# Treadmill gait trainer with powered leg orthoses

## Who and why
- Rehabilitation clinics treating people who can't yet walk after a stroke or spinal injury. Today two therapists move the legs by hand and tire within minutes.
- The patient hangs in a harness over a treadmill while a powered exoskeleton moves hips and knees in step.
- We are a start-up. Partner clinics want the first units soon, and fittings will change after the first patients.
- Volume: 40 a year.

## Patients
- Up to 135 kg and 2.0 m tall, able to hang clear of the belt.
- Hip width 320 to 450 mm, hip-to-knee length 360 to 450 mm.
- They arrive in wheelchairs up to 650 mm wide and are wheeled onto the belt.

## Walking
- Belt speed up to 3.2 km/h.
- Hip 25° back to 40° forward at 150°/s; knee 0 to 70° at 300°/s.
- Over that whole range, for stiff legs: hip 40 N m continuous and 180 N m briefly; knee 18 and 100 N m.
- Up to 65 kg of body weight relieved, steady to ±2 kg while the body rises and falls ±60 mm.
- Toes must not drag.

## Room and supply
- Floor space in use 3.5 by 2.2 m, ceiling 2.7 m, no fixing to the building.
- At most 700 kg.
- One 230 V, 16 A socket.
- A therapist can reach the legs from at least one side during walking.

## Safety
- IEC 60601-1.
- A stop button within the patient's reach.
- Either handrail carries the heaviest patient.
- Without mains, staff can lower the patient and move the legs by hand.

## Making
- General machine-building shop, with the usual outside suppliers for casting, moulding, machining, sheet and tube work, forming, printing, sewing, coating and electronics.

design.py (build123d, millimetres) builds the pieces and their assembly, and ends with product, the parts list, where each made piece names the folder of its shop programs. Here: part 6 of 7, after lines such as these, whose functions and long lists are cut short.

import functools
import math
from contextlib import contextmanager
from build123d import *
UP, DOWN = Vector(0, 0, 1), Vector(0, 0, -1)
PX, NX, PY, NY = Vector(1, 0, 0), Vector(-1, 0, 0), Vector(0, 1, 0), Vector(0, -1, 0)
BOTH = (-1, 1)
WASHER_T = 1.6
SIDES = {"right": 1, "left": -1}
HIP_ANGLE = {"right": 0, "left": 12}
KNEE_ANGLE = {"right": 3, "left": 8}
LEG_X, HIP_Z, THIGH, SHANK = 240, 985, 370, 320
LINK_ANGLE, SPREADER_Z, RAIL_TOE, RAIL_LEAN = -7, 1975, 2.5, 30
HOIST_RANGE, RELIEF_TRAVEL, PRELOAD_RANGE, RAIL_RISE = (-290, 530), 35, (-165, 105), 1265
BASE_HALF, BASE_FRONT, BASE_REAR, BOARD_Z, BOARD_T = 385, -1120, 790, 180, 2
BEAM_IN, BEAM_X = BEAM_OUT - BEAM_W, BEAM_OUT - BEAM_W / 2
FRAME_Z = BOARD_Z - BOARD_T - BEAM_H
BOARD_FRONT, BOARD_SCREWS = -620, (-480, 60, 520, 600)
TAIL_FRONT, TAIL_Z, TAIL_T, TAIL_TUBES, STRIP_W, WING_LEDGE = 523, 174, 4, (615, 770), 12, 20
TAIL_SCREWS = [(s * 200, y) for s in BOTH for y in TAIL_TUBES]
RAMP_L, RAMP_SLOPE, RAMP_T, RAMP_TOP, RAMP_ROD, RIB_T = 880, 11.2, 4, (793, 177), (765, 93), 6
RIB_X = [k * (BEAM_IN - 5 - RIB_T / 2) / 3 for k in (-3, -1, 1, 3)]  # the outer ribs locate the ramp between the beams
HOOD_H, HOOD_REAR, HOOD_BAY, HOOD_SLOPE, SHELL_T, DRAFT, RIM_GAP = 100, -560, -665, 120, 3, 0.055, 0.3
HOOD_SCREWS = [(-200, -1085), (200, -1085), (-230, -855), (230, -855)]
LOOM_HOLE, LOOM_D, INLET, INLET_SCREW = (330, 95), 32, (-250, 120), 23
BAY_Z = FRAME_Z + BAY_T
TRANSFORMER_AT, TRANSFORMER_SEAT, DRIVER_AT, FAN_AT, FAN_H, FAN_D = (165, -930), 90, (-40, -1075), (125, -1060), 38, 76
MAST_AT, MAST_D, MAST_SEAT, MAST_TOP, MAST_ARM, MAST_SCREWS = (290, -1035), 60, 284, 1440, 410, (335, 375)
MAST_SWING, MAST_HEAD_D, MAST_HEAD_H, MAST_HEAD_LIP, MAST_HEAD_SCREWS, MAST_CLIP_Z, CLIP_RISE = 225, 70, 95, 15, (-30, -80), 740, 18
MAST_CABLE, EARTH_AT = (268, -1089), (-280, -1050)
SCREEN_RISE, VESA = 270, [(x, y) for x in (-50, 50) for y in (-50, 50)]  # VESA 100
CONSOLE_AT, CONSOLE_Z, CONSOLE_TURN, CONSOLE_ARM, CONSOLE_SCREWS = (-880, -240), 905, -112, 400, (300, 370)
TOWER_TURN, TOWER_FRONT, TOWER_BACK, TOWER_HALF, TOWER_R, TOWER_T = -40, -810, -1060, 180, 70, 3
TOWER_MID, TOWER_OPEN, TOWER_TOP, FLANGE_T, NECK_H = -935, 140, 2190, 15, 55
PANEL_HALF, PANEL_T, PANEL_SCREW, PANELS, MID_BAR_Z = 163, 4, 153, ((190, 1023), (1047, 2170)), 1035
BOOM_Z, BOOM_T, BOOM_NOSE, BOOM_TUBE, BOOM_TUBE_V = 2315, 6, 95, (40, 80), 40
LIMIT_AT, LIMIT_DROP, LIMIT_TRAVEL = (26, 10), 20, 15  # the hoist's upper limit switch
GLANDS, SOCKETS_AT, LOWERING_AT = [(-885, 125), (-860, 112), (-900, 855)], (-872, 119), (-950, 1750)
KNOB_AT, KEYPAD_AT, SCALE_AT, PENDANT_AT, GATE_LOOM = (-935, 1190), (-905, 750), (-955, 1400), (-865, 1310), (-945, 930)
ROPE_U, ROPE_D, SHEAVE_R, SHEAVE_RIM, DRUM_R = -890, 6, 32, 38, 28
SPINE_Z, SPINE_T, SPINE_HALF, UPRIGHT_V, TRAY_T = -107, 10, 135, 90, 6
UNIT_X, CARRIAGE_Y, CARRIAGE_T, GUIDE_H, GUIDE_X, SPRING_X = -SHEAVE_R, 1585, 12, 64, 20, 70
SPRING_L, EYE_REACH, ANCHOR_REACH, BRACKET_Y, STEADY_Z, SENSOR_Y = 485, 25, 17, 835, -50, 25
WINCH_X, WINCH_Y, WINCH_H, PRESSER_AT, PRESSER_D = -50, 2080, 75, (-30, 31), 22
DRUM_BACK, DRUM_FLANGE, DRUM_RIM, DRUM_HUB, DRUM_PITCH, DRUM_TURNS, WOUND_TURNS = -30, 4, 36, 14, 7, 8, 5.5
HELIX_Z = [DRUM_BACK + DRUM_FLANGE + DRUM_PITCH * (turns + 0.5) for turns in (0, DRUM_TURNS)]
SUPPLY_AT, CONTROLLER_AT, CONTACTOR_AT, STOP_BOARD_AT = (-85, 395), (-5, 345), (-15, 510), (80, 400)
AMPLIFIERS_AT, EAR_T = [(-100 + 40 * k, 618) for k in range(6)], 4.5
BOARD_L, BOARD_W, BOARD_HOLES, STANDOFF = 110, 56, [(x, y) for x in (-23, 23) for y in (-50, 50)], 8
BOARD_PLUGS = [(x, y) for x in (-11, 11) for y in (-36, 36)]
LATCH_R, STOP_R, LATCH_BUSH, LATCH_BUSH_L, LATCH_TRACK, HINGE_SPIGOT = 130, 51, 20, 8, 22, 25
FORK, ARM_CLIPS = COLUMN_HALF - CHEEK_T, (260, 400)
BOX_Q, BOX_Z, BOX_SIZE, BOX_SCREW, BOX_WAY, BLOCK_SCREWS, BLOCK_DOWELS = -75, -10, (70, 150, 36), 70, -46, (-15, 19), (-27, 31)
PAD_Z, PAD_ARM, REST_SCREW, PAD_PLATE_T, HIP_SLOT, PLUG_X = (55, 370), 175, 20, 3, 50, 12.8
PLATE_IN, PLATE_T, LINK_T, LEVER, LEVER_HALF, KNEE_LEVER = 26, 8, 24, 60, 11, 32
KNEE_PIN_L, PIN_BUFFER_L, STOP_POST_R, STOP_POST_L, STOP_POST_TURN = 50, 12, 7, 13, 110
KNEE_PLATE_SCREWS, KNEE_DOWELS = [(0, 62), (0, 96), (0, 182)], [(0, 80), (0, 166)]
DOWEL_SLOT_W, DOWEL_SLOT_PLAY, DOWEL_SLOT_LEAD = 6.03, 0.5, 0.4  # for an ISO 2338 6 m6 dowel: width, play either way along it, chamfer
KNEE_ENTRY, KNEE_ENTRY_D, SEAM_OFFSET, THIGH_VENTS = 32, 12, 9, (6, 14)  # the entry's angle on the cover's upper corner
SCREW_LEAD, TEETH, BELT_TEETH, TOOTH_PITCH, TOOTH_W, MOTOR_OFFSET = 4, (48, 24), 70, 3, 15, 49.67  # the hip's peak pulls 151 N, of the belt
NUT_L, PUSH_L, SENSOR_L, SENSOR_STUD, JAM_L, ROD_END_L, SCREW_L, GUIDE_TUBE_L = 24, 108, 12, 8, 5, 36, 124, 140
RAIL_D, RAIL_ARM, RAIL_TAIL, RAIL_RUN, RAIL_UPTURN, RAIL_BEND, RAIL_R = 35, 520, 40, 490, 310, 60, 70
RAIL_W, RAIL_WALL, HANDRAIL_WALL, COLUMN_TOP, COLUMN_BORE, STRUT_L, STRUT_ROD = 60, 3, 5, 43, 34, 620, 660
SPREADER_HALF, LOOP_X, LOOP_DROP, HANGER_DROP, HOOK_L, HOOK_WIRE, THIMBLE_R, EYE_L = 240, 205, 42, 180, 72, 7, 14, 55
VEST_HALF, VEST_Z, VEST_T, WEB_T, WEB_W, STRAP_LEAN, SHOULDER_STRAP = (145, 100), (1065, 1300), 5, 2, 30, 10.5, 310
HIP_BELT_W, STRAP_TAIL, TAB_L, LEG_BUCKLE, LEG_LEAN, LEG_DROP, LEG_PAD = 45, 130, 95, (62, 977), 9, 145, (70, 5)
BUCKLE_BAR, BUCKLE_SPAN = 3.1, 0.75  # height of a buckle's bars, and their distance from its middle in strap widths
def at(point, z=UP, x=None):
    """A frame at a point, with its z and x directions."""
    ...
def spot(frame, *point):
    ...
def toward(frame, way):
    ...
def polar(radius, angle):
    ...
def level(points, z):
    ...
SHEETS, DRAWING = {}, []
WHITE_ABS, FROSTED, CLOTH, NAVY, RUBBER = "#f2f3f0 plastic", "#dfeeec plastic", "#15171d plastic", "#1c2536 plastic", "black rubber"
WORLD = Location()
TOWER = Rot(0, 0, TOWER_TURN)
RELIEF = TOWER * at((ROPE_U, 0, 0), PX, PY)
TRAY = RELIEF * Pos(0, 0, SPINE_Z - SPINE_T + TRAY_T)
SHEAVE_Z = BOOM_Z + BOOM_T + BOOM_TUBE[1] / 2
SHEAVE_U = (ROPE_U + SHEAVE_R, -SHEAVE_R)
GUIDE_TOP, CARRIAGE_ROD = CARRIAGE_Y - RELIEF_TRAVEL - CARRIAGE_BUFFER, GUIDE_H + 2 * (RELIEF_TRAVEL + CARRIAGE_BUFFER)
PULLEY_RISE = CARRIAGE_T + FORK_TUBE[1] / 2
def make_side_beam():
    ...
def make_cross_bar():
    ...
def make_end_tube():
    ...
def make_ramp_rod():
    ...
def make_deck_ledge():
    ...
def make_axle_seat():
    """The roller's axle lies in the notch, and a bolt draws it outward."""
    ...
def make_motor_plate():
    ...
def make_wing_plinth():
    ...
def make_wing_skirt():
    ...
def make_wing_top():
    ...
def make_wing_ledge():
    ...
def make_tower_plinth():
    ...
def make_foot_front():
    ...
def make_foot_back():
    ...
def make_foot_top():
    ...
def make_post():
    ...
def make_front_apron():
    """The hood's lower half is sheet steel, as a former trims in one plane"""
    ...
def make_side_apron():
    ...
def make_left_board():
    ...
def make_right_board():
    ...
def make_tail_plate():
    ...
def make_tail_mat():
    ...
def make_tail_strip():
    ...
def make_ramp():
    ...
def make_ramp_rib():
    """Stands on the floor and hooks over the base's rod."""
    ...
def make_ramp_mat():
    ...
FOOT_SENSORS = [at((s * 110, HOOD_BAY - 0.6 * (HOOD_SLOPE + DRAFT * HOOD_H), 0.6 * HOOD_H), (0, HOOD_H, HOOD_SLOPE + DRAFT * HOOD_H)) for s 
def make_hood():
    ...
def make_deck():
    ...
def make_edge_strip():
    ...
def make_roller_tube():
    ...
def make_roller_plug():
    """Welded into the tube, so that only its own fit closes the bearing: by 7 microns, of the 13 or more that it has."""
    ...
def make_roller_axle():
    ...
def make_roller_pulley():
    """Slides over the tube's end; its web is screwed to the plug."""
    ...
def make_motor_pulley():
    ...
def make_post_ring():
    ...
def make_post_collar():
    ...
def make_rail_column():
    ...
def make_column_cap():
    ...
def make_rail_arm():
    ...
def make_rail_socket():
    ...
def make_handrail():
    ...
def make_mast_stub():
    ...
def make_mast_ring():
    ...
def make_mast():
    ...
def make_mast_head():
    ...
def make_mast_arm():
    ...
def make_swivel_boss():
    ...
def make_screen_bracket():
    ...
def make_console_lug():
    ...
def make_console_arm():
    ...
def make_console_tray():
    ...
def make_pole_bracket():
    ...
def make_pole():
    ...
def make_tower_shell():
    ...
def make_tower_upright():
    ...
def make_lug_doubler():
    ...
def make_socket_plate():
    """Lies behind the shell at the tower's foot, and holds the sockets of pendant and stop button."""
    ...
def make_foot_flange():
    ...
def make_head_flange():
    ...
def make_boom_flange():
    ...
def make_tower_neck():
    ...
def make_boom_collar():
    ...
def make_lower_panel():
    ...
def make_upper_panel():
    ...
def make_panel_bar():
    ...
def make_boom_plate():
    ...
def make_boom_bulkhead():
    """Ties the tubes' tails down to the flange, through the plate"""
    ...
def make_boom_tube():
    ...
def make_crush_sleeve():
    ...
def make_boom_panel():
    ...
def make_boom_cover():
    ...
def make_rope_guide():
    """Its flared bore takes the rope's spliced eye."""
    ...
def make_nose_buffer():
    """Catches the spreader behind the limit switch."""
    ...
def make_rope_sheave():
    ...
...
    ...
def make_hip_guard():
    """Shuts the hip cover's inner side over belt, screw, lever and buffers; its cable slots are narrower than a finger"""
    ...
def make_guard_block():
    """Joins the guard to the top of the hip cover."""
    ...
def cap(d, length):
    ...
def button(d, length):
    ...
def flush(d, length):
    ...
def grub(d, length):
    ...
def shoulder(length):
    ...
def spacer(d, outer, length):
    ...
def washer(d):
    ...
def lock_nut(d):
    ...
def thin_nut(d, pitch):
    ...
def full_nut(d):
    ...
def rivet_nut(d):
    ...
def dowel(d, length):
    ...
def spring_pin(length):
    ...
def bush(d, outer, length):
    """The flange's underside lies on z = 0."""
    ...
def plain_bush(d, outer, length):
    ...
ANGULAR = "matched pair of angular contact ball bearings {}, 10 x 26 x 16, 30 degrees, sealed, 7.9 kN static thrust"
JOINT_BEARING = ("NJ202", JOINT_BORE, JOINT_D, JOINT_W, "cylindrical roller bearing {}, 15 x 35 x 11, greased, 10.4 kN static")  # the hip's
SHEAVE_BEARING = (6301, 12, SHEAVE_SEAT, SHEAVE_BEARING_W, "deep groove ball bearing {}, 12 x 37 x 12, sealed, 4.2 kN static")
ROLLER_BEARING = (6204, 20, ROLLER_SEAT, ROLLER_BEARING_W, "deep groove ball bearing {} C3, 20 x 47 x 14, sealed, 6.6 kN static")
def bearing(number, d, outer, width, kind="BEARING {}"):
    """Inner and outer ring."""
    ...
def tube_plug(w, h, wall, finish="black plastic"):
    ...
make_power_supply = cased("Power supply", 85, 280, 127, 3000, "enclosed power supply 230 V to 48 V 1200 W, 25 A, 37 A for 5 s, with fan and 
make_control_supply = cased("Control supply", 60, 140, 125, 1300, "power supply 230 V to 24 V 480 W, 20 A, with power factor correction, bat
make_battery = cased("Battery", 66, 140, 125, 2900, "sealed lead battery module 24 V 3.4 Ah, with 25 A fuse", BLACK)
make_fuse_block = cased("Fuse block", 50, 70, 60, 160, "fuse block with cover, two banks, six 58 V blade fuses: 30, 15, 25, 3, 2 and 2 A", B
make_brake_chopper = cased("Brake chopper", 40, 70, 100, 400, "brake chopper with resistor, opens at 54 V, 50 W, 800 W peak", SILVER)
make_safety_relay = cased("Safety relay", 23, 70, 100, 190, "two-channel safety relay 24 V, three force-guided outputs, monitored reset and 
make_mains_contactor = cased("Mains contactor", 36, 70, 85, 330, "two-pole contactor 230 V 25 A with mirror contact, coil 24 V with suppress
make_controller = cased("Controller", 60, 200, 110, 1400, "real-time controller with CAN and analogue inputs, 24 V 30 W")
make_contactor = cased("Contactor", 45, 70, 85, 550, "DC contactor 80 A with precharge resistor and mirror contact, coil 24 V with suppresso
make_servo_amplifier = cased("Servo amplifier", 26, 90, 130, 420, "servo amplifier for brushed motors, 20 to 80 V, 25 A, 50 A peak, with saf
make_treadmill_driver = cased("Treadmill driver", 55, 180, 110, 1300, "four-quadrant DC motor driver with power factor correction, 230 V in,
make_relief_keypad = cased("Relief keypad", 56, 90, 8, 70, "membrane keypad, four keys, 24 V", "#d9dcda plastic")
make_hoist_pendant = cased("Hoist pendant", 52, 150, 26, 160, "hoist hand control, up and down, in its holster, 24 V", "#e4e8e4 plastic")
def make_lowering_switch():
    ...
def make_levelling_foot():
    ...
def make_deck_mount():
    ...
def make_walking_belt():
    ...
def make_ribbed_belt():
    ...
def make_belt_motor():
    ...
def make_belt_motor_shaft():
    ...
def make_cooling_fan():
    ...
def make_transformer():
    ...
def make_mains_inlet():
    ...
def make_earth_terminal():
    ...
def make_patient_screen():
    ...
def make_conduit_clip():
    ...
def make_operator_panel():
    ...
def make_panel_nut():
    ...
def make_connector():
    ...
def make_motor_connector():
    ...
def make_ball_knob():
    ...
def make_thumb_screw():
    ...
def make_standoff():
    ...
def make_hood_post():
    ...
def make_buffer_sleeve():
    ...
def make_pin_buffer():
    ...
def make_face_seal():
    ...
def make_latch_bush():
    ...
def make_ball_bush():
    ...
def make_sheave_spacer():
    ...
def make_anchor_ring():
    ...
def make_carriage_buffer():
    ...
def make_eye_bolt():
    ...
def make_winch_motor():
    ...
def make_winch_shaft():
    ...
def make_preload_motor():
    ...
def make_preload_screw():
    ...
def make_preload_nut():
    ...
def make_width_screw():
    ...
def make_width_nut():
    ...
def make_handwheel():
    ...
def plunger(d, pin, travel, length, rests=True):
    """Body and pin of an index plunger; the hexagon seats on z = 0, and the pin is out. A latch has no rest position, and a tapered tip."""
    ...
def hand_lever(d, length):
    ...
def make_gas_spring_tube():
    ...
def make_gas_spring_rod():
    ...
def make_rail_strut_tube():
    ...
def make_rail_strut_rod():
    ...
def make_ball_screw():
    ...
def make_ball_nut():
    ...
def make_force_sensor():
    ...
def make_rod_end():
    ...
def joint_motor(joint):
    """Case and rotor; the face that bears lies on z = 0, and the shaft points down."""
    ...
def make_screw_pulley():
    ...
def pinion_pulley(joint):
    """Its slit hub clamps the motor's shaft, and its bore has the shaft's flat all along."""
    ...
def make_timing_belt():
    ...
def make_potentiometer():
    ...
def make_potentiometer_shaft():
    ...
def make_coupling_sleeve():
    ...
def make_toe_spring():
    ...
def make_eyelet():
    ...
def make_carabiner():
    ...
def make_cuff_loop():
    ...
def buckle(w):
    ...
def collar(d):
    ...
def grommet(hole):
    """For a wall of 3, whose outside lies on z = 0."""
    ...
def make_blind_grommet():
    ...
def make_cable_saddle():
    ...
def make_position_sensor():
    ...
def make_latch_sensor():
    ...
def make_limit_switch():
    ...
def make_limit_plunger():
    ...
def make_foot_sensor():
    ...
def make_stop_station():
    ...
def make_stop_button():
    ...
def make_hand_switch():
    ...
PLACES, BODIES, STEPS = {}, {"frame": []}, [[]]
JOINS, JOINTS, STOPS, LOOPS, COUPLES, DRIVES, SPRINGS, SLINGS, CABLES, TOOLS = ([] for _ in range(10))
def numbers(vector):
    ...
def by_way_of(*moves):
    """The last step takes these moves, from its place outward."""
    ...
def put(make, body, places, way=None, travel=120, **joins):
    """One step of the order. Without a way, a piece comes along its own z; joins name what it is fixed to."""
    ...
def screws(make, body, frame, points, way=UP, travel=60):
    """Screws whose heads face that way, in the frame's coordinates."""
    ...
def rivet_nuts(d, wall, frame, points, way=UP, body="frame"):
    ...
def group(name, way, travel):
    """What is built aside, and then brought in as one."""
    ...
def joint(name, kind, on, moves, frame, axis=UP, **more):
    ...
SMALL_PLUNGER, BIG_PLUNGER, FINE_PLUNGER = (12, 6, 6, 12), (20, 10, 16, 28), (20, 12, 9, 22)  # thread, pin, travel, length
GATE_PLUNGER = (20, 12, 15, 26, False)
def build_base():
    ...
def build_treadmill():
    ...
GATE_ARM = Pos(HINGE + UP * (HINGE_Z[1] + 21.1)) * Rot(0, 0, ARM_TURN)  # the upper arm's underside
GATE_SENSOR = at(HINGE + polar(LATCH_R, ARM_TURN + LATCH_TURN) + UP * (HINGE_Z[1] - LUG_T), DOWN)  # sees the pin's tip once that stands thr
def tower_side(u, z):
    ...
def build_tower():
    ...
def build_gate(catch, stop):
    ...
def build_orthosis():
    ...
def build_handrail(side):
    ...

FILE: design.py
def build_covers():
    F = "frame"
    plate = put(make_tail_plate, F, Pos(0, 0, TAIL_Z))
    screws(flush(4, 14), F, WORLD, level(TAIL_SCREWS, TAIL_Z + TAIL_T))
    put(make_tail_strip, F, Pos(0, TAIL_FRONT + STRIP_W / 2, TAIL_Z + TAIL_T), glue=plate)
    put(make_tail_mat, F, Pos(0, TAIL_FRONT + STRIP_W + 0.5, TAIL_Z + TAIL_T), glue=plate)
    for make in (make_left_board, make_right_board):
        put(make, F, Pos(0, 0, BOARD_Z), travel=200)
    screws(button(5, 12), F, WORLD, [(s * BEAM_X, y, BOARD_Z) for s in BOTH for y in BOARD_SCREWS])
    screws(make_hood_post, F, WORLD, level(HOOD_SCREWS, BAY_Z))
    with group("hood", UP, 300):
        hood = put(make_hood, F, Pos(0, 0, BOARD_Z))
        put(grommet(21), F, Pos(*MAST_CABLE, BOARD_Z + HOOD_H), travel=20, snap=hood)
        put(make_foot_sensor, F, [Pos(0, 0, BOARD_Z) * place for place in FOOT_SENSORS])
        put(thin_nut(12, 1.5), F, [Pos(0, 0, BOARD_Z) * place * at((0, 0, -SHELL_T), DOWN) for place in FOOT_SENSORS])
    screws(washer(6), F, WORLD, level(HOOD_SCREWS, BOARD_Z + HOOD_H))
    screws(button(6, 12), F, WORLD, level(HOOD_SCREWS, BOARD_Z + HOOD_H + WASHER_T))
    slope = Pos(0, *RAMP_TOP) * Rot(-RAMP_SLOPE, 0, 0)
    with group("ramp", UP, 18):
        ramp = put(make_ramp, "ramp", slope)
        put(make_ramp_rib, "ramp", [at((x, 0, 0), PX, PY) for x in RIB_X], DOWN, weld=ramp)
        put(make_ramp_mat, "ramp", slope * Pos(0, 2), glue=ramp)
    by_way_of(UP * 18, PY * 300)
    joint("ramp", "slide", F, "ramp", Pos(RIB_X[2], *RAMP_ROD), range=[0, 18], loose=True)


def build_screens():
    F = "frame"
    top = Pos(*MAST_AT, MAST_TOP) * Rot(0, 0, MAST_SWING)
    head = Pos(spot(top, (MAST_ARM, 0, 0)))
    put(make_mast_ring, F, Pos(*MAST_AT, BOARD_Z + HOOD_H), travel=150, rests="Hood-1")
    put(make_mast, F, Pos(*MAST_AT, MAST_SEAT) * Rot(0, 0, -90), travel=150)
    screws(button(6, 12), F, Pos(*MAST_AT), [(0, -MAST_D / 2, z) for z in MAST_SCREWS], NY)
    clip = Pos(*MAST_AT) * at((0, -MAST_D / 2, MAST_CLIP_Z), NY)
    put(make_conduit_clip, F, clip)
    screws(cap(3, 10), F, clip, [(0, 0, 6)])
    with group("screen arm", UP, 150):
        sleeve = put(make_mast_head, F, top)
        arm = put(make_mast_arm, F, top * Pos(0, 0, -35), toward(top, PX), weld=sleeve)
        put(make_swivel_boss, F, head * Pos(0, 0, -70), toward(top, PX), weld=arm)
        put(tube_plug(MAST_D, 0, 3, WHITE_ABS), F, top, press=sleeve)
    screws(grub(5, 5), F, top, [(-MAST_D / 2 - 5, 0, z) for z in MAST_HEAD_SCREWS], NX)
    put(make_screen_bracket, F, head)
    screws(cap(12, 70), F, head, [(0, 0, -50)], DOWN, 100)  # screen and console swivel when their bolts are eased
    screws(lock_nut(12), F, head, [(0, 0, 5)])
    put(make_patient_screen, F, head * at((0, -65, SCREEN_RISE), PY))
    screws(cap(4, 12), F, head, [(x, -70, SCREEN_RISE + z) for x, z in VESA], NY)
    console = TOWER * Pos(*CONSOLE_AT, CONSOLE_Z) * Rot(0, 0, CONSOLE_TURN - TOWER_TURN)
    with group("console", UP, 60):
        swivel = put(make_swivel_boss, F, console * at((0, 0, 70), DOWN))
        arm = put(make_console_arm, F, console * Pos(0, 0, 35), toward(console, PX), weld=swivel)
        put(tube_plug(40, 60, 3), F, console * at((CONSOLE_ARM, 0, 35), PX), press=arm)
        rivet_nuts(6, arm, console, [(x, 0, 65) for x in CONSOLE_SCREWS])
        put(make_console_tray, F, console * Pos(0, 0, 65))
        screws(flush(6, 25), F, console, [(x, 0, 75) for x in CONSOLE_SCREWS])
        put(make_operator_panel, F, console * Pos(337, -115, 75))
        screws(button(4, 16), F, console * Pos(337, -115, 65), VESA, DOWN)
    screws(cap(12, 70), F, console, [(0, 0, 50)], travel=100)
    return head, console

def build_harness(legs):
    H = "harness"
    bar = Pos(0, 0, SPREADER_Z)
    with group(H, NY, 500):
        tube = put(make_spreader_tube, H, bar)
        put(make_rope_thimble, H, bar * at((0, 0, 0), PY), PX, SPREADER_HALF + 30)
        screws(button(8, 60), H, bar, [(0, -25, 0)], NY, 80)
        screws(lock_nut(8), H, bar, [(0, 25, 0)], PY)
        loops = put(make_spreader_loop, H, [bar * at((s * LOOP_X, 0, -25), NY) for s in BOTH], DOWN, weld=tube)
        tabs = []
        for s, eye in zip(BOTH, loops):
            put(tube_plug(50, 50, 3), H, bar * at((s * SPREADER_HALF, 0, 0), PX * s), press=tube)
            hang = bar * Pos(s * LOOP_X, 0, -LOOP_DROP - 15) * Rot(0, s * STRAP_LEAN, 0) * Pos(0, 0, WEB_W / 2 * math.tan(math.radians(STRAP_LEAN)))
            ends = [hang * Rot(0, 0, turn) * Pos(0, HOOK_Y, -HANGER_DROP) for turn in (0, 180)]
            hooks = put(make_carabiner, H, [end * Rot(90, 0, 0) for end in ends], DOWN)
            put(make_hanger_strap, H, hang, "threaded", tie=[eye] + hooks)  # the straps' eyes are sewn shut
            for end, hook in zip(ends, hooks):
                seat = end * at((0, HOOK_WIRE / 2 + WEB_T, -HOOK_L - SHOULDER_STRAP - BUCKLE_SPAN * WEB_W), PY, DOWN)
                clasp = put(buckle(WEB_W), H, seat)
                put(make_shoulder_strap, H, end * Pos(0, 0, -HOOK_L), "threaded", tie=[hook, clasp])
                tabs.append(put(make_buckle_tab, H, seat, "threaded"))
        vest = put(make_harness_vest, H, Pos(0, 0, VEST_Z[0]), DOWN, sew=tabs)
        belts, hip_clasps = [], []
        for z in (165, 115, 65):
            put(buckle(WEB_W), H, at((0, -VEST_HALF[1] - WEB_T, VEST_Z[0] + z), NY))
            belts.append(put(make_harness_belt, H, Pos(0, 0, VEST_Z[0] + z), "wound", sew=vest))
        hem = put(make_hip_belt, H, Pos(0, 0, VEST_Z[0]), DOWN, sew=vest)
        for s in BOTH:
            loop_at = Pos(s * LEG_BUCKLE[0], 0, LEG_BUCKLE[1]) * Rot(0, s * LEG_LEAN, 0)
            seat = loop_at * at((0, -LEG_STRAP_Y - WEB_T / 2, 0), NY, UP)
            clasp = put(buckle(WEB_W), H, seat)
            put(make_buckle_tab, H, seat, "threaded", sew=hem)
            strap = put(make_leg_strap, H, loop_at, "threaded", tie=clasp, sew=hem)
            put(make_leg_pad, H, loop_at, toward(loop_at, PX * s), sew=strap)
            seat = at((0, 0, 0), UP, PX * s) * HIP_CLASP
            hip_clasps.append(put(buckle(WEB_W), H, seat))
            put(make_buckle_tab, H, seat, "threaded", sew=belts[1])
    for (side, o), clasp in zip(SIDES.items(), hip_clasps):
        strap = put(make_hip_strap, f"{side} carrier", at((0, 0, HIP_Z), PY * o, NX * o), "threaded", tie=[clasp, legs[side]["pad plate"]])
        SLINGS.append([strap, f"{side} carrier", H])  # its buckle is opened before the patient is hoisted
    joint("hoist", "cord", "frame", H, Pos(0, 0, BOOM_Z), DOWN, range=list(HOIST_RANGE))
    TOOLS.append({"on": tube, "at": [0, 0, SPREADER_Z], "payload_kg": 135})


GREY_LEAD, PALE_LEAD, DARK_LEAD, RED_LEAD = "#9aa3a3 plastic", "#d5dcd8 plastic", "#1d2630 plastic", "#b0281e plastic"
EARTH_LEAD = "#8fbf2a plastic"


def cable(d, finish, *stretches):
    CABLES.append({"d": d, "finish": finish, "through": [point for stretch in stretches for point in stretch]})


def run(body, frame, *points):
    """A stretch of cable on one body, as pairs of point and direction."""
    return [[body, numbers(spot(frame, p)), numbers(toward(frame, Vector(way).normalized()))] for p, way in zip(points[::2], points[1::2])]


def route(body, frame, radius, *corners):
    """A stretch of straights with bends of that radius."""
    p = [Vector(c) for c in corners]
    points = [p[0], p[1] - p[0]]
    for before, corner, after in zip(p, p[1:], p[2:]):
        a, b = (corner - before).normalized(), (after - corner).normalized()
        setback = radius * math.tan(math.radians(a.get_angle(b) / 2))
        points += [corner - a * setback, a, corner + b * setback, b]
    return run(body, frame, *points, p[-1], p[-1] - p[-2])


def round_wheel(body, frame, radius, first, last):
    sense = -1 if last < first else 1
    return run(body, frame, *[v for turn in range(first, last + sense, 45 * sense) for v in (polar(radius, turn), polar(1, turn + 90 * sense))])


def wire(d, finish, frame, *corners, body="frame"):
    cable(d, finish, route(body, frame, 3.2 * d, *corners))


def coiled(radius, pitch, *points):
    line = Edge.make_spline([Vector(p) for p in points])
    count, coil_points = 4 * round(line.length / pitch), []
    for k in range(count + 1):
        ahead = line % (k / count)
        out = ahead.cross(toward(TOWER, PX) + PY).normalized().rotate(Axis((0, 0, 0), ahead), 90 * k)
        coil_points += [line @ (k / count) + out * radius, ahead.cross(out) * (2 * math.pi * radius) + ahead * pitch]
    return run("frame", WORLD, *coil_points)


def wire_base(head):
    F, (hole_y, hole_z), (x, y) = "frame", LOOM_HOLE, MAST_CABLE
    wire(8, RUBBER, WORLD, (INLET[0], -1098, 130), (INLET[0], -1028, 130), (67, -1028, 130), (102.5, -992.5, 130))  # inlet to transformer
    wire(3, EARTH_LEAD, WORLD, (INLET[0] + 6, -1098, 102), (INLET[0] + 6, -1086, 102), (INLET[0] + 6, -1086, BAY_Z + 3),
         (INLET[0] + 6, EARTH_AT[1], BAY_Z + 3), (EARTH_AT[0] + 18, EARTH_AT[1], BAY_Z + 3))
    wire(4, RUBBER, WORLD, (FAN_AT[0], -1005, 85), (FAN_AT[0], FAN_AT[1] + 40, 85))  # to the fan
    wire(8, RUBBER, WORLD, (-40, -1047.5, 154), (-40, -1001.6, 154))  # belt motor
    wire(4, GREY_LEAD, WORLD, (42, -1047.5, 154), (42, -975.4, 154))  # its encoder
    for s, place in zip(BOTH, FOOT_SENSORS):
        cable(3, GREY_LEAD, run(F, Pos(0, 0, BOARD_Z) * place, (0, 0, -12), DOWN),
              route(F, WORLD, 12, (s * 110, -795, 210), (s * 110, -820, 210), (s * 30, -860, 210), (s * 30, -1075, 210), (s * 30, -1075, BAY_Z + 108.5)))

    def through_beam(across, along, z):
        return [(-170, -1038, z), (-230, -1078 - across, z), (-345 - across, -1078 - across, z), (-345 - across, hole_y + along, z), (-430, hole_y + along, z)]

    cable(8, RUBBER, route(F, WORLD, 26, (102.5, -992.5, hole_z - 5), (57, -1038, hole_z - 5), *through_beam(0, -4.5, hole_z - 5)),
          route(F, TRAY, 26, (32, 100, 280), (32, 100, 160), (28, 484, 160), (28, 484, 83.5)))  # 230 V to the mains contactors
    cable(8, RUBBER, route(F, WORLD, 26, (-130, -1070, 110), (-215, -1070, 110), (-285, -1087, hole_z - 5), *through_beam(9, 4.5, hole_z - 5)[2:]),
          route(F, TRAY, 26, (44, 100, 280), (44, 100, 170), (82, 484, 170), (82, 484, 83.5)))  # and from them to the treadmill driver
    cable(5, GREY_LEAD, route(F, WORLD, 16, (-110, -1047.5, 115), (-110, -1020, 115), *through_beam(-8, 3.5, hole_z + 4)),
          route(F, TRAY, 20, (0, 105, 280), (0, 105, 95), (0, 245, 95)))  # bus
    cable(5, DARK_LEAD, route(F, WORLD, 16, (x - 4, y, 240), (x - 4, y, 190), (200, -1038, 190), (-150, -1038, 190), (-150, -1038, 140), *through_beam(-1, -3.5, hole_z + 4)[1:]),
          route(F, TRAY, 20, (-12, 105, 280), (-12, 105, 95), (-12, 245, 95)))  # video signal
    wire(6, RUBBER, WORLD, (216, -1002, 205), (216, y + 3, 205), (x + 3, y + 3, 205), (x + 3, y + 3, 240))  # 230 V to the screen
    clip = Pos(*MAST_AT, MAST_CLIP_Z) * Pos(0, -MAST_D / 2 - CLIP_RISE)
    cable(16, RUBBER, run(F, WORLD, (x, y, 240), UP, (x, y, 340), UP), run(F, clip, (0, 0, -20), UP, (0, 0, 20), UP, (-50, -85, 180), (-0.5, -0.8, 0.8)),
          run(F, head, (120, -65, -300), (-0.3, -0.5, 1), (80, -100, -30), UP, (150, -53, SCREEN_RISE - 137), UP))


def wire_tower(station, switch, console):
    F, board, amplifier_y = "frame", STANDOFF + 1.6, AMPLIFIERS_AT[0][1]
    terminals = [(STOP_BOARD_AT[0] + x, STOP_BOARD_AT[1] + y) for x, y in BOARD_PLUGS]
    boom, thimble = TOWER * at((0, 0, SHEAVE_Z), NY), at((0, 0, SPREADER_Z), NY)
    anchor = 180 - round(360 * WOUND_TURNS)
    coils = [(turn, HELIX_Z[1] - DRUM_PITCH * max(turn - anchor, 0) / 360) for turn in range(anchor - 90, 181, 45)]
    cable(ROPE_D, "white plastic", *[round_wheel(F, RELIEF * Pos(WINCH_X, WINCH_Y, z), DRUM_R, turn, turn) for turn, z in coils],
          round_wheel("carriage", RELIEF * Pos(UNIT_X, CARRIAGE_Y + PULLEY_RISE), SHEAVE_R, 180, 360),
          *[round_wheel(F, boom * Pos(u, 0), SHEAVE_R, turn, turn - 90) for u, turn in zip(SHEAVE_U, (180, 90))],
          run(F, WORLD, (0, 0, BOOM_Z), DOWN), run("harness", thimble, (0, EYE_L), NY),
          round_wheel("harness", thimble, THIMBLE_R, 180, 360), run("harness", thimble, (0, EYE_L), PY))
    cable(3, "white plastic", run(F, TOWER, (TOWER_FRONT, 160, TOWER_TOP + NECK_H + 20), (1, 0, -0.5)),
          run("harness", WORLD, (-LOOP_X - 30, 4, SPREADER_Z - 40), NY))  # two elastic cords keep the spreader from spinning
    cable(3, "white plastic", run(F, TOWER, (TOWER_FRONT + PANEL_T, -PANEL_SCREW, 2000), PX), run("harness", WORLD, (-LOOP_X - 34, 0, SPREADER_Z - 40), PX))
    wire(4, GREY_LEAD, TOWER, (*LIMIT_AT, BOOM_Z + BOOM_T + 36), (*LIMIT_AT, SHEAVE_Z + 15), (34, -66, SHEAVE_Z + 15), (34, -66, BOOM_Z + 9),
         (-960, -66, BOOM_Z + 9), (-960, -66, WINCH_Y + 48))  # limit switch to winch

    foot = TOWER * Pos(TOWER_MID, 0, FRAME_Z + 3)
    wire(3, EARTH_LEAD, foot, (8, 60, 0), (25, 60, 0), (50, 60, FLANGE_T), (77, 60, FLANGE_T))  # base to tower
    wire(3, EARTH_LEAD, foot, (-8, 30, 0), (-40, 30, 0), (-40, 30, 90), (-63, 30, 115), (-63, 30, 146))  # base to tray

    def jumper(d, finish, first, second, height):
        wire(d, finish, TRAY, first, (*first[:2], height), (*second[:2], height), second)

    jumper(7, RUBBER, (24, 536, 83.5), (72, 536, 83.5), 112)  # the mains contactors, in series
    jumper(7, RUBBER, (66, 508, 83.5), (-70, 508, 125.5), 155)  # to the 48 V supply
    jumper(6, RUBBER, (42, 496, 83.5), (105, 1025, 127.5), 172)  # mains to the control supply
    jumper(8, RED_LEAD, (-70, 270, 125.5), (48, 258, 58.5), 152)  # 48 V to the fuses
    jumper(6, RED_LEAD, (72, 258, 58.5), (116, 258, 98.5), 122)  # brake chopper
    jumper(8, RED_LEAD, (60, 275, 58.5), (100, 590, 128.5), 158)  # 48 V to the leg amplifiers
    jumper(7, RED_LEAD, (120, 1135, 127.5), (120, 1225, 127.5), 155)  # battery
    jumper(7, RED_LEAD, (135, 1025, 127.5), (78, 290, 58.5), 180)  # 24 V to the fuses
    jumper(7, RED_LEAD, (62, 305, 58.5), (-10, 486, 83.5), 140)  # to the hoist's contactor
    jumper(7, RED_LEAD, (-20, 532, 83.5), (-60, 585, 128.5), 155)  # and on to its amplifiers
    for k, ((a, _), (b, _)) in enumerate(zip(AMPLIFIERS_AT, AMPLIFIERS_AT[1:])):
        jumper(4, GREY_LEAD, (a, amplifier_y - 18 + 8 * (k % 2), 128.5), (b, amplifier_y - 18 + 8 * (k % 2), 128.5), 145)  # bus and enable
        if k != 1:
            jumper(6, RED_LEAD, (a, amplifier_y + 16 * (k % 2), 128.5), (b, amplifier_y + 16 * (k % 2), 128.5), 150)
    jumper(4, RED_LEAD, (46, 302, 58.5), (10, 320, 108.5), 125)  # fuses to controller and operator panel
    jumper(4, RED_LEAD, (78, 305, 58.5), (114, 484, 98.5), 125)  # and to the safety relay
    jumper(4, GREY_LEAD, (12, 430, 108.5), (20, 585, 128.5), 145)  # bus to the amplifiers
    jumper(4, GREY_LEAD, (12, 380, 108.5), (*terminals[0], board), 130)  # watchdog, start and feedback
    jumper(4, GREY_LEAD, (12, 410, 108.5), (112, 502, 98.5), 135)  # reset
    jumper(4, RED_LEAD, (110, 492, 98.5), (*terminals[1], board), 115)  # both stop channels, and the gate's contact
    for y, coil_at, height in ((512, (80, 520), 112), (520, (44, 522), 120), (527, (-4, 522), 126)):  # coils and mirror contacts
        jumper(4, RED_LEAD, (112, y, 98.5), (*coil_at, 83.5), height)
    jumper(4, RED_LEAD, (112, 535, 98.5), (60, 585, 128.5), 145)  # the amplifiers' enable
    lowering = lambda y, z: (22 - TOWER_HALF, LOWERING_AT[1] + y, LOWERING_AT[0] - ROPE_U - SPINE_Z + SPINE_T - TRAY_T + z)
    wire(7, RUBBER, TRAY, (-100, 663, 60), (-100, 705, 60), (-134, 770, 22), (-134, 1600, 22), (-134, *lowering(-4, -6)[1:]), lowering(-4, -6))  # amplifier to lowering switch
    wire(7, RUBBER, TRAY, lowering(7, 0), (-134, *lowering(7, 0)[1:]), (-134, WINCH_Y - 160, 44), (WINCH_X - 19, WINCH_Y - 160, 44))  # and on to the winch
    wire(7, RED_LEAD, TRAY, (120, 1350, 20), (120, 1700, 20), (-110, 1700, 20), (-110, *lowering(-4, 6)[1:]), lowering(-4, 6))  # battery to lowering switch
    wire(6, RUBBER, TRAY, (-55, 663, 103), (-55, BRACKET_Y - 85, 103))  # preload motor
    wire(3, GREY_LEAD, TRAY, (UNIT_X, GUIDE_TOP - GUIDE_H - 10, 86), (UNIT_X, 1335, 86), (-70, 1335, 70), (-162, 1335, 70), (-162, 228, 70), (-28, 228, 70), (-28, 245, 70))
    wire(3, GREY_LEAD, TRAY, (-TOWER_HALF, KEYPAD_AT[1], 96), (-160, KEYPAD_AT[1], 96), (-160, 222, 80), (-28, 222, 80), (-28, 245, 80))
    wire(6, DARK_LEAD, TRAY, (-170, 855, 101), (-145, 855, 101), (-145, 290, 155), (-15, 290, 155), (-15, 290, 108.5))  # console
    wire(4, PALE_LEAD, TRAY, (-170, 125, 116), (-140, 125, 116), (-120, 150, 55), (-20, 150, 55), (-20, 245, 55))  # pendant
    wire(4, DARK_LEAD, TRAY, (-170, 112, 141), (-140, 112, 141), (-110, 140, 143), (terminals[2][0], 140, 143), (*terminals[2], 135), (*terminals[2], board))  # stops
    cable(3, GREY_LEAD, run(F, GATE_SENSOR, (0, 0, 45), UP),
          route(F, TRAY, 10, (215, GATE_LOOM[1] + 15, 56), (160, GATE_LOOM[1] + 15, 56), (160, GATE_LOOM[1] + 15, 90), (160, terminals[3][1], 60), (*terminals[3], 50), (*terminals[3], board)))
    side = lambda u, z, v: spot(TOWER, u, v, z)
    cable(3.5, DARK_LEAD, run("right rail", station, (45, 0, 0), DOWN, (25, 30, -30), (-1, 0.8, 0)),
          coiled(8, 12, (-481, 150, 915), (-493, 160, 713), (-516, 175, 495), (-554, 200, 289), (-603, 225, 142), (-658, 255, 61), (-705, 280, 28)),
          run(F, tower_side(*GLANDS[1]), (45, -40, 85), (-1, 0.6, 0), (0, 0, 34), DOWN))
    cable(4, DARK_LEAD, run("right rail", switch, (50, 0, 30), UP), run("right rail", station, (45, 27, 25), NY))
    cable(3.5, PALE_LEAD, run(F, tower_side(*PENDANT_AT), (12, -75, 17), NY),
          coiled(8, 12, side(-850, 1190, -200), side(-830, 893, -205), side(-818, 530, -210), side(-808, 286, -215), side(-770, 110, -235), side(-745, 30, -320), side(-740, 12, -420)),
          run(F, TOWER, (-820, -500, 2), NX, (-900, -380, 30), (0, 1, 0.6)), run(F, tower_side(*GLANDS[0]), (0, 0, 34), DOWN))
    cable(7, DARK_LEAD, run(F, tower_side(*GLANDS[2]), (0, 0, 34), UP), run(F, console, (45, -35, 10), (0.6, 0, 1), (220, -60, 25), PX, (260, -60, 65), UP, (260, -60, 92), UP))


def wire_leg(side, at_leg):
    o, C, T = SIDES[side], f"{side} carrier", f"{side} thigh"
    hip, knee, box, board = at_leg["hip"], at_leg["knee"], at_leg["box"], STANDOFF + 1.6
    sensor = NUT_L + PUSH_L + SENSOR_L / 2
    for s in BOTH:  # one cable a joint, from its amplifier along the gate to the junction box
        a, b, x = 5.5 * s, 5.5 * o, AMPLIFIERS_AT[3 - s + (o < 0)][0]
        cable(9, GREY_LEAD, route("frame", TRAY, 30, (x, 663, 56 + b), (x, 700, 56 + b), (115 - a, 800 + a, 56 + b), (115 - a, GATE_LOOM[1] + a, 56 + b), (200, GATE_LOOM[1] + a, 56 + b)),
              run("gate", GATE_ARM, (LATCH_R, -b, a - 75), (1, 0, 0.7), (ARM_CLIPS[0] - 30, -b, a - 16), PX, (ARM_CLIPS[1] + 15, -b, a - 16), PX),
              run("gate", WORLD, (-125 - 3 * b + a, 930, 940 + 3 * a), (0, -0.7, -1)),
              run(C, box, (PLUG_X * s - 50 * (o < 0), -250 + 3 * a, -230), (0.3 * (o < 0), 0, 1), (PLUG_X * s, -BOX_SIZE[1] / 2 - 40, 22), PY))
    for x, y in BOARD_PLUGS[::2]:
        wire(3, GREY_LEAD, box, (x, -65, 20), (x, y, 20), (x, y, board), body=C)
    plugs = BOARD_PLUGS[1::2][::o]
    cable(7, RUBBER, route(C, box, 21, (o * 16, -67, 24), (o * 16, BOX_WAY + 1, 28), (-o * 20, BOX_WAY + 1, 29), (-o * 38, BOX_WAY + 1, 23.5)),
          route(C, hip, 21, (-274, -55, -o * 24), (-274, -56, 0), (-180, -62, 0)), run(f"{side} hip drive", at_leg["hip drive"], (MOTOR_OFFSET + 15, 0, 113), NX))
    cable(4, GREY_LEAD, route(C, box, 12, (*plugs[0], board), (*plugs[0], 27), (-o * 21, 0, 18), (-o * 21, BOX_WAY + 2, 18), (-o * 100, BOX_WAY + 2, 18)),
          route(C, hip, 13, (-257, -56, o * 39), (-170, -56, o * 40.5), (-150, -22, o * 40.5), (-75, -22, o * 40.5), (-45, 0, o * 42), (-11, 0, o * 46)))  # potentiometer
    cable(3, GREY_LEAD, route(C, box, 10, (*plugs[1], board), (*plugs[1], 23), (o * 20, 0, 15), (o * 20, BOX_WAY - 2, 15), (-o * 20, BOX_WAY - 2, 15), (-o * 38, BOX_WAY - 2, 19)),
          route(C, hip, 10, (-266, -60, -o * 26), (-245, -60, -o * 26), (-225, -60, -o * 38), (-190, -60, -o * 38), (-190, 10, -o * 38), (-120, 38, -o * 38)),
          run(C, hip, (-90, 40, -o * 24), (1, 0, o * 0.3)), run(f"{side} hip rod", at_leg["hip rod"], (0, o * 10, sensor), NY * o))
    entry, inward = spot(knee_entry(-o * SEAM_OFFSET), 0, 0, -3), polar(-1, KNEE_ENTRY)
    cable(8, GREY_LEAD, route(C, box, 24, (-o * 14, -65, 21), (-o * 14, -30, 21), (0, 0, 20), (0, 42, 18), (0, 42, 50)),
          run(C, hip, (-70, 57, -o * 30), PX, (60, 50, -o * 28), PX),
          run(f"{side} upper thigh", knee, (140, THIGH + 85, -o * 18), PX, (210, THIGH + 5, -o * 10), NY),  # a loop of 350, for the longest thigh
          run(T, knee, entry - inward * 14, inward, entry, inward))
    cable(7, RUBBER, run(T, knee, entry, inward, (126, 250, -o * 24), (-0.3, -1, -o * 0.6), (112, 200, -o * 33), NY),
          run(f"{side} knee drive", at_leg["knee drive"], (MOTOR_OFFSET, -o * 15, 80), (0, o, 1)))
    cable(4, GREY_LEAD, run(T, knee, entry, inward, (131, 262, o * 14), (-0.2, -0.6, o)),
          route(T, knee, 13, (112, 225, o * 37), (95, 40, o * 39), (60, 0, o * 46), (11, 0, o * 46)))  # potentiometer
    cable(3, GREY_LEAD, run(T, knee, entry, inward, (134, 245, -o * 24), NY, (122, 80, -o * 28), NY, (100, 35, -o * 15), (-1, 0, o)),
          run(f"{side} knee rod", at_leg["knee rod"], (10, 0, sensor), NX))


def build():
    build_base()
    build_treadmill()
    build_covers()
    build_gate(*build_tower())
    legs = build_orthosis()
    rails = [build_handrail(side) for side in SIDES]
    build_harness(legs)
    head, console = build_screens()
    wire_base(head)
    wire_tower(*rails[0], console)
    for side in SIDES:
        wire_leg(side, legs[side])


def copies(make):
    return [make().moved(place) for place in PLACES[make.sheet["name"]]]


def stride(first, second, belt):
    """One step: the first leg swings through while the second rides back on the belt."""
    poses = [((10, 58), (2, 6), 5), ((28, 6), (-12, 14), 3)]
    return [{"move": {**{f"{side} {name}": angle - pose[side] for side, angles in ((first, swing), (second, stance))
                         for name, angle, pose in zip(("hip", "knee"), angles, (HIP_ANGLE, KNEE_ANGLE))},
                      "belt": belt + 330 * (k + 1), "lift": lift, "relief": 5.6 * (3 - lift)}, "seconds": 0.5, "steady": True}
            for k, (swing, stance, lift) in enumerate(poses)]


if __name__ == "__main__":
    build()
    assembly = Compound(children=[
        *copies(make_side_beam),  # Side beam
        *copies(make_cross_bar),  # Cross bar
        *copies(make_end_tube),  # End tube
        *copies(make_ramp_rod),  # Ramp rod
        *copies(make_deck_ledge),  # Deck ledge
        *copies(make_axle_seat),  # Axle seat
        *copies(make_motor_plate),  # Motor plate
        *copies(make_wing_plinth),  # Wing plinth
        *copies(make_wing_skirt),  # Wing skirt
        *copies(make_wing_top),  # Wing top
        *copies(make_wing_ledge),  # Wing ledge
        *copies(make_tower_plinth),  # Tower plinth
        *copies(make_foot_front),  # Foot front
        *copies(make_foot_back),  # Foot back
        *copies(make_foot_top),  # Foot top
        *copies(make_post),  # Post
        *copies(make_front_apron),  # Front apron
        *copies(make_side_apron),  # Side apron
        *copies(make_left_board),  # Left board
        *copies(make_right_board),  # Right board
        *copies(make_tail_plate),  # Tail plate
        *copies(make_tail_mat),  # Tail mat
        *copies(make_tail_strip),  # Tail strip
        *copies(make_ramp),  # Ramp
        *copies(make_ramp_rib),  # Ramp rib
        *copies(make_ramp_mat),  # Ramp mat
        *copies(make_hood),  # Hood
        *copies(make_deck),  # Deck
        *copies(make_edge_strip),  # Edge strip
        *copies(make_roller_tube),  # Roller tube
        *copies(make_roller_plug),  # Roller plug
        *copies(make_roller_axle),  # Roller axle
        *copies(make_roller_pulley),  # Roller pulley
        *copies(make_motor_pulley),  # Motor pulley
        *copies(make_post_ring),  # Post ring
        *copies(make_post_collar),  # Post collar
        *copies(make_rail_column),  # Rail column
        *copies(make_column_cap),  # Column cap
        *copies(make_rail_arm),  # Rail arm
        *copies(make_rail_socket),  # Rail socket
        *copies(make_handrail),  # Handrail
        *copies(make_mast_stub),  # Mast stub
        *copies(make_mast_ring),  # Mast ring
        *copies(make_mast),  # Mast
        *copies(make_mast_head),  # Mast head
        *copies(make_mast_arm),  # Mast arm
        *copies(make_swivel_boss),  # Swivel boss
        *copies(make_screen_bracket),  # Screen bracket
        *copies(make_console_lug),  # Console lug
        *copies(make_console_arm),  # Console arm
        *copies(make_console_tray),  # Console tray
        *copies(make_pole_bracket),  # Pole bracket
        *copies(make_pole),  # Pole
        *copies(make_tower_shell),  # Tower shell
        *copies(make_tower_upright),  # Tower upright
        *copies(make_lug_doubler),  # Lug doubler
        *copies(make_socket_plate),  # Socket plate
        *copies(make_foot_flange),  # Foot flange
        *copies(make_head_flange),  # Head flange
        *copies(make_boom_flange),  # Boom flange
        *copies(make_tower_neck),  # Tower neck
        *copies(make_boom_collar),  # Boom collar
        *copies(make_lower_panel),  # Lower panel
        *copies(make_upper_panel),  # Upper panel
        *copies(make_panel_bar),  # Panel bar
        *copies(make_boom_plate),  # Boom plate
        *copies(make_boom_bulkhead),  # Boom bulkhead
        *copies(make_boom_tube),  # Boom tube
        *copies(make_crush_sleeve),  # Crush sleeve
        *copies(make_boom_panel),  # Boom panel
        *copies(make_boom_cover),  # Boom cover
        *copies(make_rope_guide),  # Rope guide
        *copies(make_nose_buffer),  # Nose buffer
        *copies(make_rope_sheave),  # Rope sheave
        *copies(make_relief_scale),  # Relief scale
        *copies(make_spine_plate),  # Spine plate
        *copies(make_electronics_tray),  # Electronics tray
        *copies(make_stop_board),  # Stop board
        *copies(make_force_board),  # Force board
        *copies(make_guide_block),  # Guide block
        *copies(make_carriage_rod),  # Carriage rod
        *copies(make_steady_rod),  # Steady rod
        *copies(make_pulley_plate),  # Pulley plate
        *copies(make_pulley_fork),  # Pulley fork
        *copies(make_stop_plate),  # Stop plate
        *copies(make_spring_plate),  # Spring plate
        *copies(make_preload_bracket),  # Preload bracket
        *copies(make_bell_crank),  # Bell crank
        *copies(make_crank_pin),  # Crank pin
        *copies(make_hanging_link),  # Hanging link
        *copies(make_link_post),  # Link post
        *copies(make_spring_anchor),  # Spring anchor
        *copies(make_relief_spring),  # Relief spring
        *copies(make_crank_spring),  # Crank spring
        *copies(make_winch_drum),  # Winch drum
        *copies(make_presser_roller),  # Presser roller
        *copies(make_spreader_tube),  # Spreader tube
        *copies(make_spreader_loop),  # Spreader loop
        *copies(make_rope_thimble),  # Rope thimble
        *copies(make_hanger_strap),  # Hanger strap
        *copies(make_shoulder_strap),  # Shoulder strap
        *copies(make_buckle_tab),  # Buckle tab
        *copies(make_harness_vest),  # Harness vest
        *copies(make_harness_belt),  # Harness belt
        *copies(make_hip_belt),  # Hip belt
        *copies(make_leg_strap),  # Leg strap
        *copies(make_leg_pad),  # Leg pad
        *copies(make_hip_strap),  # Hip strap
        *copies(make_hinge_lug),  # Hinge lug
        *copies(make_latch_lug),  # Latch lug
        *copies(make_hinge_pin),  # Hinge pin
        *copies(make_hinge_cap),  # Hinge cap
        *copies(make_gate_boss),  # Gate boss
        *copies(make_latch_plate),  # Latch plate
        *copies(make_gate_arm),  # Gate arm
        *copies(make_column_side),  # Column side
        *copies(make_column_back),  # Column back
        *copies(make_column_front),  # Column front
        *copies(make_column_rib),  # Column rib
        *copies(make_spring_lug),  # Spring lug
        *copies(make_link_tube),  # Link tube
        *copies(make_link_sleeve),  # Link sleeve
        *copies(make_link_pin),  # Link pin
        *copies(make_holder),  # Holder
        *copies(make_pelvis_bar),  # Pelvis bar
        *copies(make_frame_plate),  # Frame plate
        *copies(make_pelvis_rod),  # Pelvis rod
        *copies(make_carrier_cheek),  # Carrier cheek
        *copies(make_carrier_plate),  # Carrier plate
        *copies(make_junction_box),  # Junction box
        *copies(make_junction_lid),  # Junction lid
        *copies(make_carrier_sleeve),  # Carrier sleeve
        *copies(make_rest_post),  # Rest post
        *copies(make_pad_sleeve),  # Pad sleeve
        *copies(make_pad_arm),  # Pad arm
        *copies(make_back_plate),  # Back plate
        *copies(make_shoulder_plate),  # Shoulder plate
        *copies(make_back_pad),  # Back pad

        *copies(make_shoulder_pad),  # Shoulder pad
        *copies(make_hip_pad),  # Hip pad
        *copies(make_pad_plate),  # Pad plate
        *copies(make_drive_housing),  # Drive housing
        *copies(make_trunnion_pin),  # Trunnion pin
        *copies(make_guide_tube),  # Guide tube
        *copies(make_push_tube),  # Push tube
        *copies(make_guide_key),  # Guide key
        *copies(make_hip_plate),  # Hip plate
        *copies(make_hip_block),  # Hip block
        *copies(make_buffer_post),  # Buffer post
        *copies(make_stop_post),  # Stop post
        *copies(make_knee_plate),  # Knee plate
        *copies(make_joint_axle),  # Joint axle
        *copies(make_bearing_cap),  # Bearing cap
        *copies(make_thigh_bar),  # Thigh bar
        *copies(make_thigh_guide),  # Thigh guide
        *copies(make_guide_lid),  # Guide lid
        *copies(make_shank_link),  # Shank link
        *copies(make_shank_plate),  # Shank plate
        *copies(make_shank_bar),  # Shank bar
        *copies(make_cuff_clamp),  # Cuff clamp
        *copies(make_leg_clamp),  # Leg clamp
        *copies(make_cuff_rod),  # Cuff rod
        *copies(make_thigh_hoop),  # Thigh hoop
        *copies(make_calf_hoop),  # Calf hoop
        *copies(make_ankle_hoop),  # Ankle hoop
        *copies(make_thigh_band),  # Thigh band
        *copies(make_calf_band),  # Calf band
        *copies(make_ankle_band),  # Ankle band
        *copies(make_thigh_strap),  # Thigh strap
        *copies(make_calf_strap),  # Calf strap
        *copies(make_ankle_strap),  # Ankle strap
        *copies(make_lifter_arm),  # Lifter arm
        *copies(make_lifter_rod),  # Lifter rod
        *copies(make_lifter_tab),  # Lifter tab
        *copies(make_lifter_strap),  # Lifter strap
        *copies(make_foot_sling),  # Foot sling
        *copies(make_heel_strap),  # Heel strap
        *copies(make_instep_strap),  # Instep strap
        *copies(make_right_thigh_cover),  # Right thigh cover
        *copies(make_left_thigh_cover),  # Left thigh cover
        *copies(make_right_thigh_liner),  # Right thigh liner
        *copies(make_left_thigh_liner),  # Left thigh liner
        *copies(make_seam_bridge),  # Seam bridge
        *copies(make_right_hip_cover),  # Right hip cover
        *copies(make_left_hip_cover),  # Left hip cover
        *copies(make_hip_guard),  # Hip guard
        *copies(make_guard_block),  # Guard block
        *copies(make_power_supply),  # Power supply
        *copies(make_control_supply),  # Control supply
        *copies(make_battery),  # Battery
        *copies(make_fuse_block),  # Fuse block
        *copies(make_brake_chopper),  # Brake chopper
        *copies(make_safety_relay),  # Safety relay
        *copies(make_mains_contactor),  # Mains contactor
        *copies(make_controller),  # Controller
        *copies(make_contactor),  # Contactor
        *copies(make_servo_amplifier),  # Servo amplifier
        *copies(make_treadmill_driver),  # Treadmill driver
        *copies(make_relief_keypad),  # Relief keypad
        *copies(make_hoist_pendant),  # Hoist pendant
        *copies(make_lowering_switch),  # Lowering switch
        *copies(make_levelling_foot),  # Levelling foot
        *copies(make_deck_mount),  # Deck mount
        *copies(make_walking_belt),  # Walking belt
        *copies(make_ribbed_belt),  # Ribbed belt
        *copies(make_belt_motor),  # Belt motor
        *copies(make_belt_motor_shaft),  # Belt motor shaft
        *copies(make_cooling_fan),  # Cooling fan
        *copies(make_transformer),  # Transformer
        *copies(make_mains_inlet),  # Mains inlet
        *copies(make_earth_terminal),  # Earth terminal
        *copies(make_patient_screen),  # Patient screen
        *copies(make_conduit_clip),  # Conduit clip
        *copies(make_operator_panel),  # Operator panel
        *copies(make_panel_nut),  # Panel nut
        *copies(make_connector),  # Connector
        *copies(make_motor_connector),  # Motor connector
        *copies(make_ball_knob),  # Ball knob
        *copies(make_thumb_screw),  # Thumb screw
        *copies(make_standoff),  # Standoff
        *copies(make_hood_post),  # Hood post
        *copies(make_buffer_sleeve),  # Buffer sleeve
        *copies(make_pin_buffer),  # Pin buffer
        *copies(make_face_seal),  # Face seal
        *copies(make_latch_bush),  # Latch bush
        *copies(make_ball_bush),  # Ball bush
        *copies(make_sheave_spacer),  # Sheave spacer
        *copies(make_anchor_ring),  # Anchor ring
        *copies(make_carriage_buffer),  # Carriage buffer
        *copies(make_eye_bolt),  # Eye bolt
        *copies(make_winch_motor),  # Winch motor
        *copies(make_winch_shaft),  # Winch shaft
        *copies(make_preload_motor),  # Preload motor
        *copies(make_preload_screw),  # Preload screw
        *copies(make_preload_nut),  # Preload nut
        *copies(make_width_screw),  # Width screw
        *copies(make_width_nut),  # Width nut
        *copies(make_handwheel),  # Handwheel
        *copies(make_gas_spring_tube),  # Gas spring tube
        *copies(make_gas_spring_rod),  # Gas spring rod
        *copies(make_rail_strut_tube),  # Rail strut tube
        *copies(make_rail_strut_rod),  # Rail strut rod
        *copies(make_ball_screw),  # Ball screw
        *copies(make_ball_nut),  # Ball nut
        *copies(make_force_sensor),  # Force sensor
        *copies(make_rod_end),  # Rod end
        *copies(make_screw_pulley),  # Screw pulley
        *copies(pinion_pulley("hip")),  # Hip pinion pulley
        *copies(pinion_pulley("knee")),  # Knee pinion pulley
        *copies(make_timing_belt),  # Timing belt
        *copies(make_potentiometer),  # Potentiometer
        *copies(make_potentiometer_shaft),  # Potentiometer shaft
        *copies(make_coupling_sleeve),  # Coupling sleeve
        *copies(make_toe_spring),  # Toe spring
        *copies(make_eyelet),  # Eyelet
        *copies(make_carabiner),  # Carabiner
        *copies(make_cuff_loop),  # Cuff loop
        *copies(make_blind_grommet),  # Blind grommet
        *copies(make_cable_saddle),  # Cable saddle
        *copies(make_position_sensor),  # Position sensor
        *copies(make_latch_sensor),  # Latch sensor
        *copies(make_limit_switch),  # Limit switch
        *copies(make_limit_plunger),  # Limit plunger
        *copies(make_foot_sensor),  # Foot sensor
        *copies(make_stop_station),  # Stop station
        *copies(make_stop_button),  # Stop button
        *copies(make_hand_switch),  # Hand switch
        *copies(rivet_nut(5)),  # Rivet nut M5
        *copies(rivet_nut(4)),  # Rivet nut M4
        *copies(grommet(32)),  # Grommet 32
        *copies(full_nut(12)),  # Nut M12
        *copies(bearing(*ROLLER_BEARING)[0]),  # Bearing 6204 inner ring
        *copies(bearing(*ROLLER_BEARING)[1]),  # Bearing 6204 outer ring
        *copies(flush(5, 16)),  # Countersunk screw M5x16
        *copies(flush(6, 25)),  # Countersunk screw M6x25
        *copies(cap(8, 60)),  # Cap screw M8x60
        *copies(grub(6, 10)),  # Set screw M6x10
        *copies(washer(8)),  # Washer M8
        *copies(cap(8, 18)),  # Cap screw M8x18
        *copies(cap(8, 100)),  # Cap screw M8x100
        *copies(button(4, 10)),  # Button screw M4x10
        *copies(cap(4, 45)),  # Cap screw M4x45
        *copies(button(6, 10)),  # Button screw M6x10
        *copies(cap(3, 10)),  # Cap screw M3x10
        *copies(lock_nut(3)),  # Lock nut M3
        *copies(flush(4, 14)),  # Countersunk screw M4x14
        *copies(button(5, 12)),  # Button screw M5x12
        *copies(grommet(21)),  # Grommet 21
        *copies(thin_nut(12, 1.5)),  # Thin nut M12
        *copies(washer(6)),  # Washer M6
        *copies(button(6, 12)),  # Button screw M6x12
        *copies(tube_plug(60, 60, 3, WHITE_ABS)),  # Tube plug 60x60
        *copies(tube_plug(48, 0, 2, WHITE_ABS)),  # Tube plug 48
        *copies(dowel(12, 32)),  # Dowel 12x32
        *copies(cap(12, 25)),  # Cap screw M12x25
        *copies(cap(12, 30)),  # Cap screw M12x30
        *copies(cap(3, 6)),  # Cap screw M3x6
        *copies(cap(8, 30)),  # Cap screw M8x30
        *copies(cap(8, 20)),  # Cap screw M8x20
        *copies(bearing(*SHEAVE_BEARING)[0]),  # Bearing 6301 inner ring
        *copies(bearing(*SHEAVE_BEARING)[1]),  # Bearing 6301 outer ring
        *copies(lock_nut(12)),  # Lock nut M12
        *copies(spring_pin(50)),  # Spring pin 6x50
        *copies(flush(6, 40)),  # Countersunk screw M6x40
        *copies(collar(20)),  # Clamp collar 20
        *copies(cap(8, 45)),  # Cap screw M8x45
        *copies(plain_bush(20, 23, 25)),  # Plain bush 20x25
        *copies(cap(5, 20)),  # Cap screw M5x20
        *copies(cap(8, 80)),  # Cap screw M8x80
        *copies(cap(8, 25)),  # Cap screw M8x25
        *copies(bush(8, 10, 9.5)),  # Flanged bush 8
        *copies(bush(12, 14, 12)),  # Flanged bush 12
        *copies(plain_bush(8, 10, 10)),  # Plain bush 8x10
        *copies(spacer(6, 18, 2)),  # Spacer 6x2
        *copies(shoulder(30)),  # Shoulder screw 8x30
        *copies(shoulder(80)),  # Shoulder screw 8x80
        *copies(shoulder(10)),  # Shoulder screw 8x10
        *copies(spacer(8, 22, 24)),  # Spacer 8x24
        *copies(spacer(8, 22, 13)),  # Spacer 8x13
        *copies(cap(8, 16)),  # Cap screw M8x16
        *copies(grommet(40)),  # Grommet 40
        *copies(spacer(5, 8, 44)),  # Spacer 5x44
        *copies(cap(5, 55)),  # Cap screw M5x55
        *copies(rivet_nut(6)),  # Rivet nut M6
        *copies(button(4, 16)),  # Button screw M4x16
        *copies(spacer(12, 24, 55)),  # Spacer 12x55
        *copies(cap(12, 140)),  # Cap screw M12x140
        *copies(spring_pin(80)),  # Spring pin 6x80
        *copies(flush(4, 12)),  # Countersunk screw M4x12
        *copies(button(5, 10)),  # Button screw M5x10
        *copies(cap(12, 90)),  # Cap screw M12x90
        *copies(button(5, 16)),  # Button screw M5x16
        *copies(bush(30, 32, 22)),  # Flanged bush 30
        *copies(thin_nut(20, 1.5)),  # Thin nut M20
        *copies(plunger(*GATE_PLUNGER)[0]),  # Latch plunger body M20 pin 12
        *copies(plunger(*GATE_PLUNGER)[1]),  # Latch plunger pin 12
        *copies(plunger(*FINE_PLUNGER)[0]),  # Plunger body M20 pin 12
        *copies(plunger(*FINE_PLUNGER)[1]),  # Plunger pin 12
        *copies(bush(16, 18, 17)),  # Flanged bush 16
        *copies(button(8, 20)),  # Button screw M8x20
        *copies(cap(10, 40)),  # Cap screw M10x40
        *copies(lock_nut(10)),  # Lock nut M10
        *copies(plunger(*BIG_PLUNGER)[0]),  # Plunger body M20
        *copies(plunger(*BIG_PLUNGER)[1]),  # Plunger pin 10
        *copies(flush(8, 30)),  # Countersunk screw M8x30
        *copies(cap(4, 12)),  # Cap screw M4x12
        *copies(plunger(*SMALL_PLUNGER)[0]),  # Plunger body M12
        *copies(plunger(*SMALL_PLUNGER)[1]),  # Plunger pin 6
        *copies(cap(5, 30)),  # Cap screw M5x30
        *copies(cap(5, 25)),  # Cap screw M5x25
        *copies(bearing(7000, 10, 26, 16, ANGULAR)[0]),  # Bearing 7000 inner ring
        *copies(bearing(7000, 10, 26, 16, ANGULAR)[1]),  # Bearing 7000 outer ring
        *copies(flush(3, 8)),  # Countersunk screw M3x8
        *copies(joint_motor("knee")[0]),  # Knee motor
        *copies(joint_motor("knee")[1]),  # Knee motor rotor
        *copies(lock_nut(8)),  # Lock nut M8
        *copies(thin_nut(8, 1.25)),  # Thin nut M8
        *copies(button(3, 10)),  # Button screw M3x10
        *copies(button(3, 5)),  # Button screw M3x5
        *copies(dowel(8, KNEE_PIN_L)),  # Dowel 8x50
        *copies(dowel(8, 24)),  # Dowel 8x24
        *copies(button(6, 20)),  # Button screw M6x20
        *copies(flush(3, 12)),  # Countersunk screw M3x12
        *copies(bearing(*JOINT_BEARING)[0]),  # Bearing NJ202 inner ring
        *copies(bearing(*JOINT_BEARING)[1]),  # Bearing NJ202 outer ring
        *copies(dowel(6, 20)),  # Dowel 6x20
        *copies(cap(5, 18)),  # Cap screw M5x18
        *copies(cap(5, 8)),  # Cap screw M5x8
        *copies(joint_motor("hip")[0]),  # Hip motor
        *copies(joint_motor("hip")[1]),  # Hip motor rotor
        *copies(flush(3, 16)),  # Countersunk screw M3x16
        *copies(dowel(8, 65)),  # Dowel 8x65
        *copies(grommet(18)),  # Grommet 18
        *copies(grommet(KNEE_ENTRY_D)),  # Grommet 12
        *copies(cap(4, 20)),  # Cap screw M4x20
        *copies(plain_bush(20, 23, 15)),  # Plain bush 20x15
        *copies(button(8, 30)),  # Button screw M8x30
        *copies(button(4, 8)),  # Button screw M4x8
        *copies(button(5, 20)),  # Button screw M5x20
        *copies(collar(14)),  # Clamp collar 14
        *copies(buckle(25)),  # Buckle 25
        *copies(cap(5, 16)),  # Cap screw M5x16
        *copies(hand_lever(6, 12)),  # Clamping lever M6x12
        *copies(grub(5, 10)),  # Set screw M5x10
        *copies(cap(8, 35)),  # Cap screw M8x35
        *copies(flush(8, 16)),  # Countersunk screw M8x16
        *copies(cap(6, 8)),  # Cap screw M6x8
        *copies(tube_plug(RAIL_W, 80, RAIL_WALL)),  # Tube plug 60x80
        *copies(flush(6, 20)),  # Countersunk screw M6x20
        *copies(button(8, 16)),  # Button screw M8x16
        *copies(hand_lever(8, 25)),  # Clamping lever M8x25
        *copies(tube_plug(RAIL_D, 0, HANDRAIL_WALL)),  # Tube plug 35
        *copies(hand_lever(8, 63)),  # Clamping lever M8x63
        *copies(button(8, 60)),  # Button screw M8x60
        *copies(tube_plug(50, 50, 3)),  # Tube plug 50x50
        *copies(buckle(30)),  # Buckle 30
        *copies(tube_plug(60, 0, 3, WHITE_ABS)),  # Tube plug 60
        *copies(grub(5, 5)),  # Set screw M5x5
        *copies(cap(12, 70)),  # Cap screw M12x70
        *copies(tube_plug(40, 60, 3)),  # Tube plug 40x60
    ])

    product = {
        "name": "Treadmill gait rehabilitation exoskeleton",
        "yearly": 40,

        "pieces": {name: {**SHEETS[name]["entry"], **({"threads": SHEETS[name]["threads"]} if SHEETS[name]["threads"] else {})} for name in PLACES},
        "bodies": BODIES,
        "joins": JOINS,
        "joints": JOINTS,
        "stops": STOPS,
        "loops": LOOPS,
        "couples": COUPLES,
        "springs": SPRINGS,
        "slings": SLINGS,
        "drives": DRIVES,
        "tools": TOOLS,
        "tolerances": {name: {"features": [{"at": [s * DOWEL_SLOT_W / 2, y, z], "place": 0.01} for s in BOTH]}  # flanks of the dowel slots
                       for name, y, z in (("Knee plate", KNEE_DOWELS[1][1], PLATE_T / 2), ("Carrier plate", BLOCK_DOWELS[1], 0))},
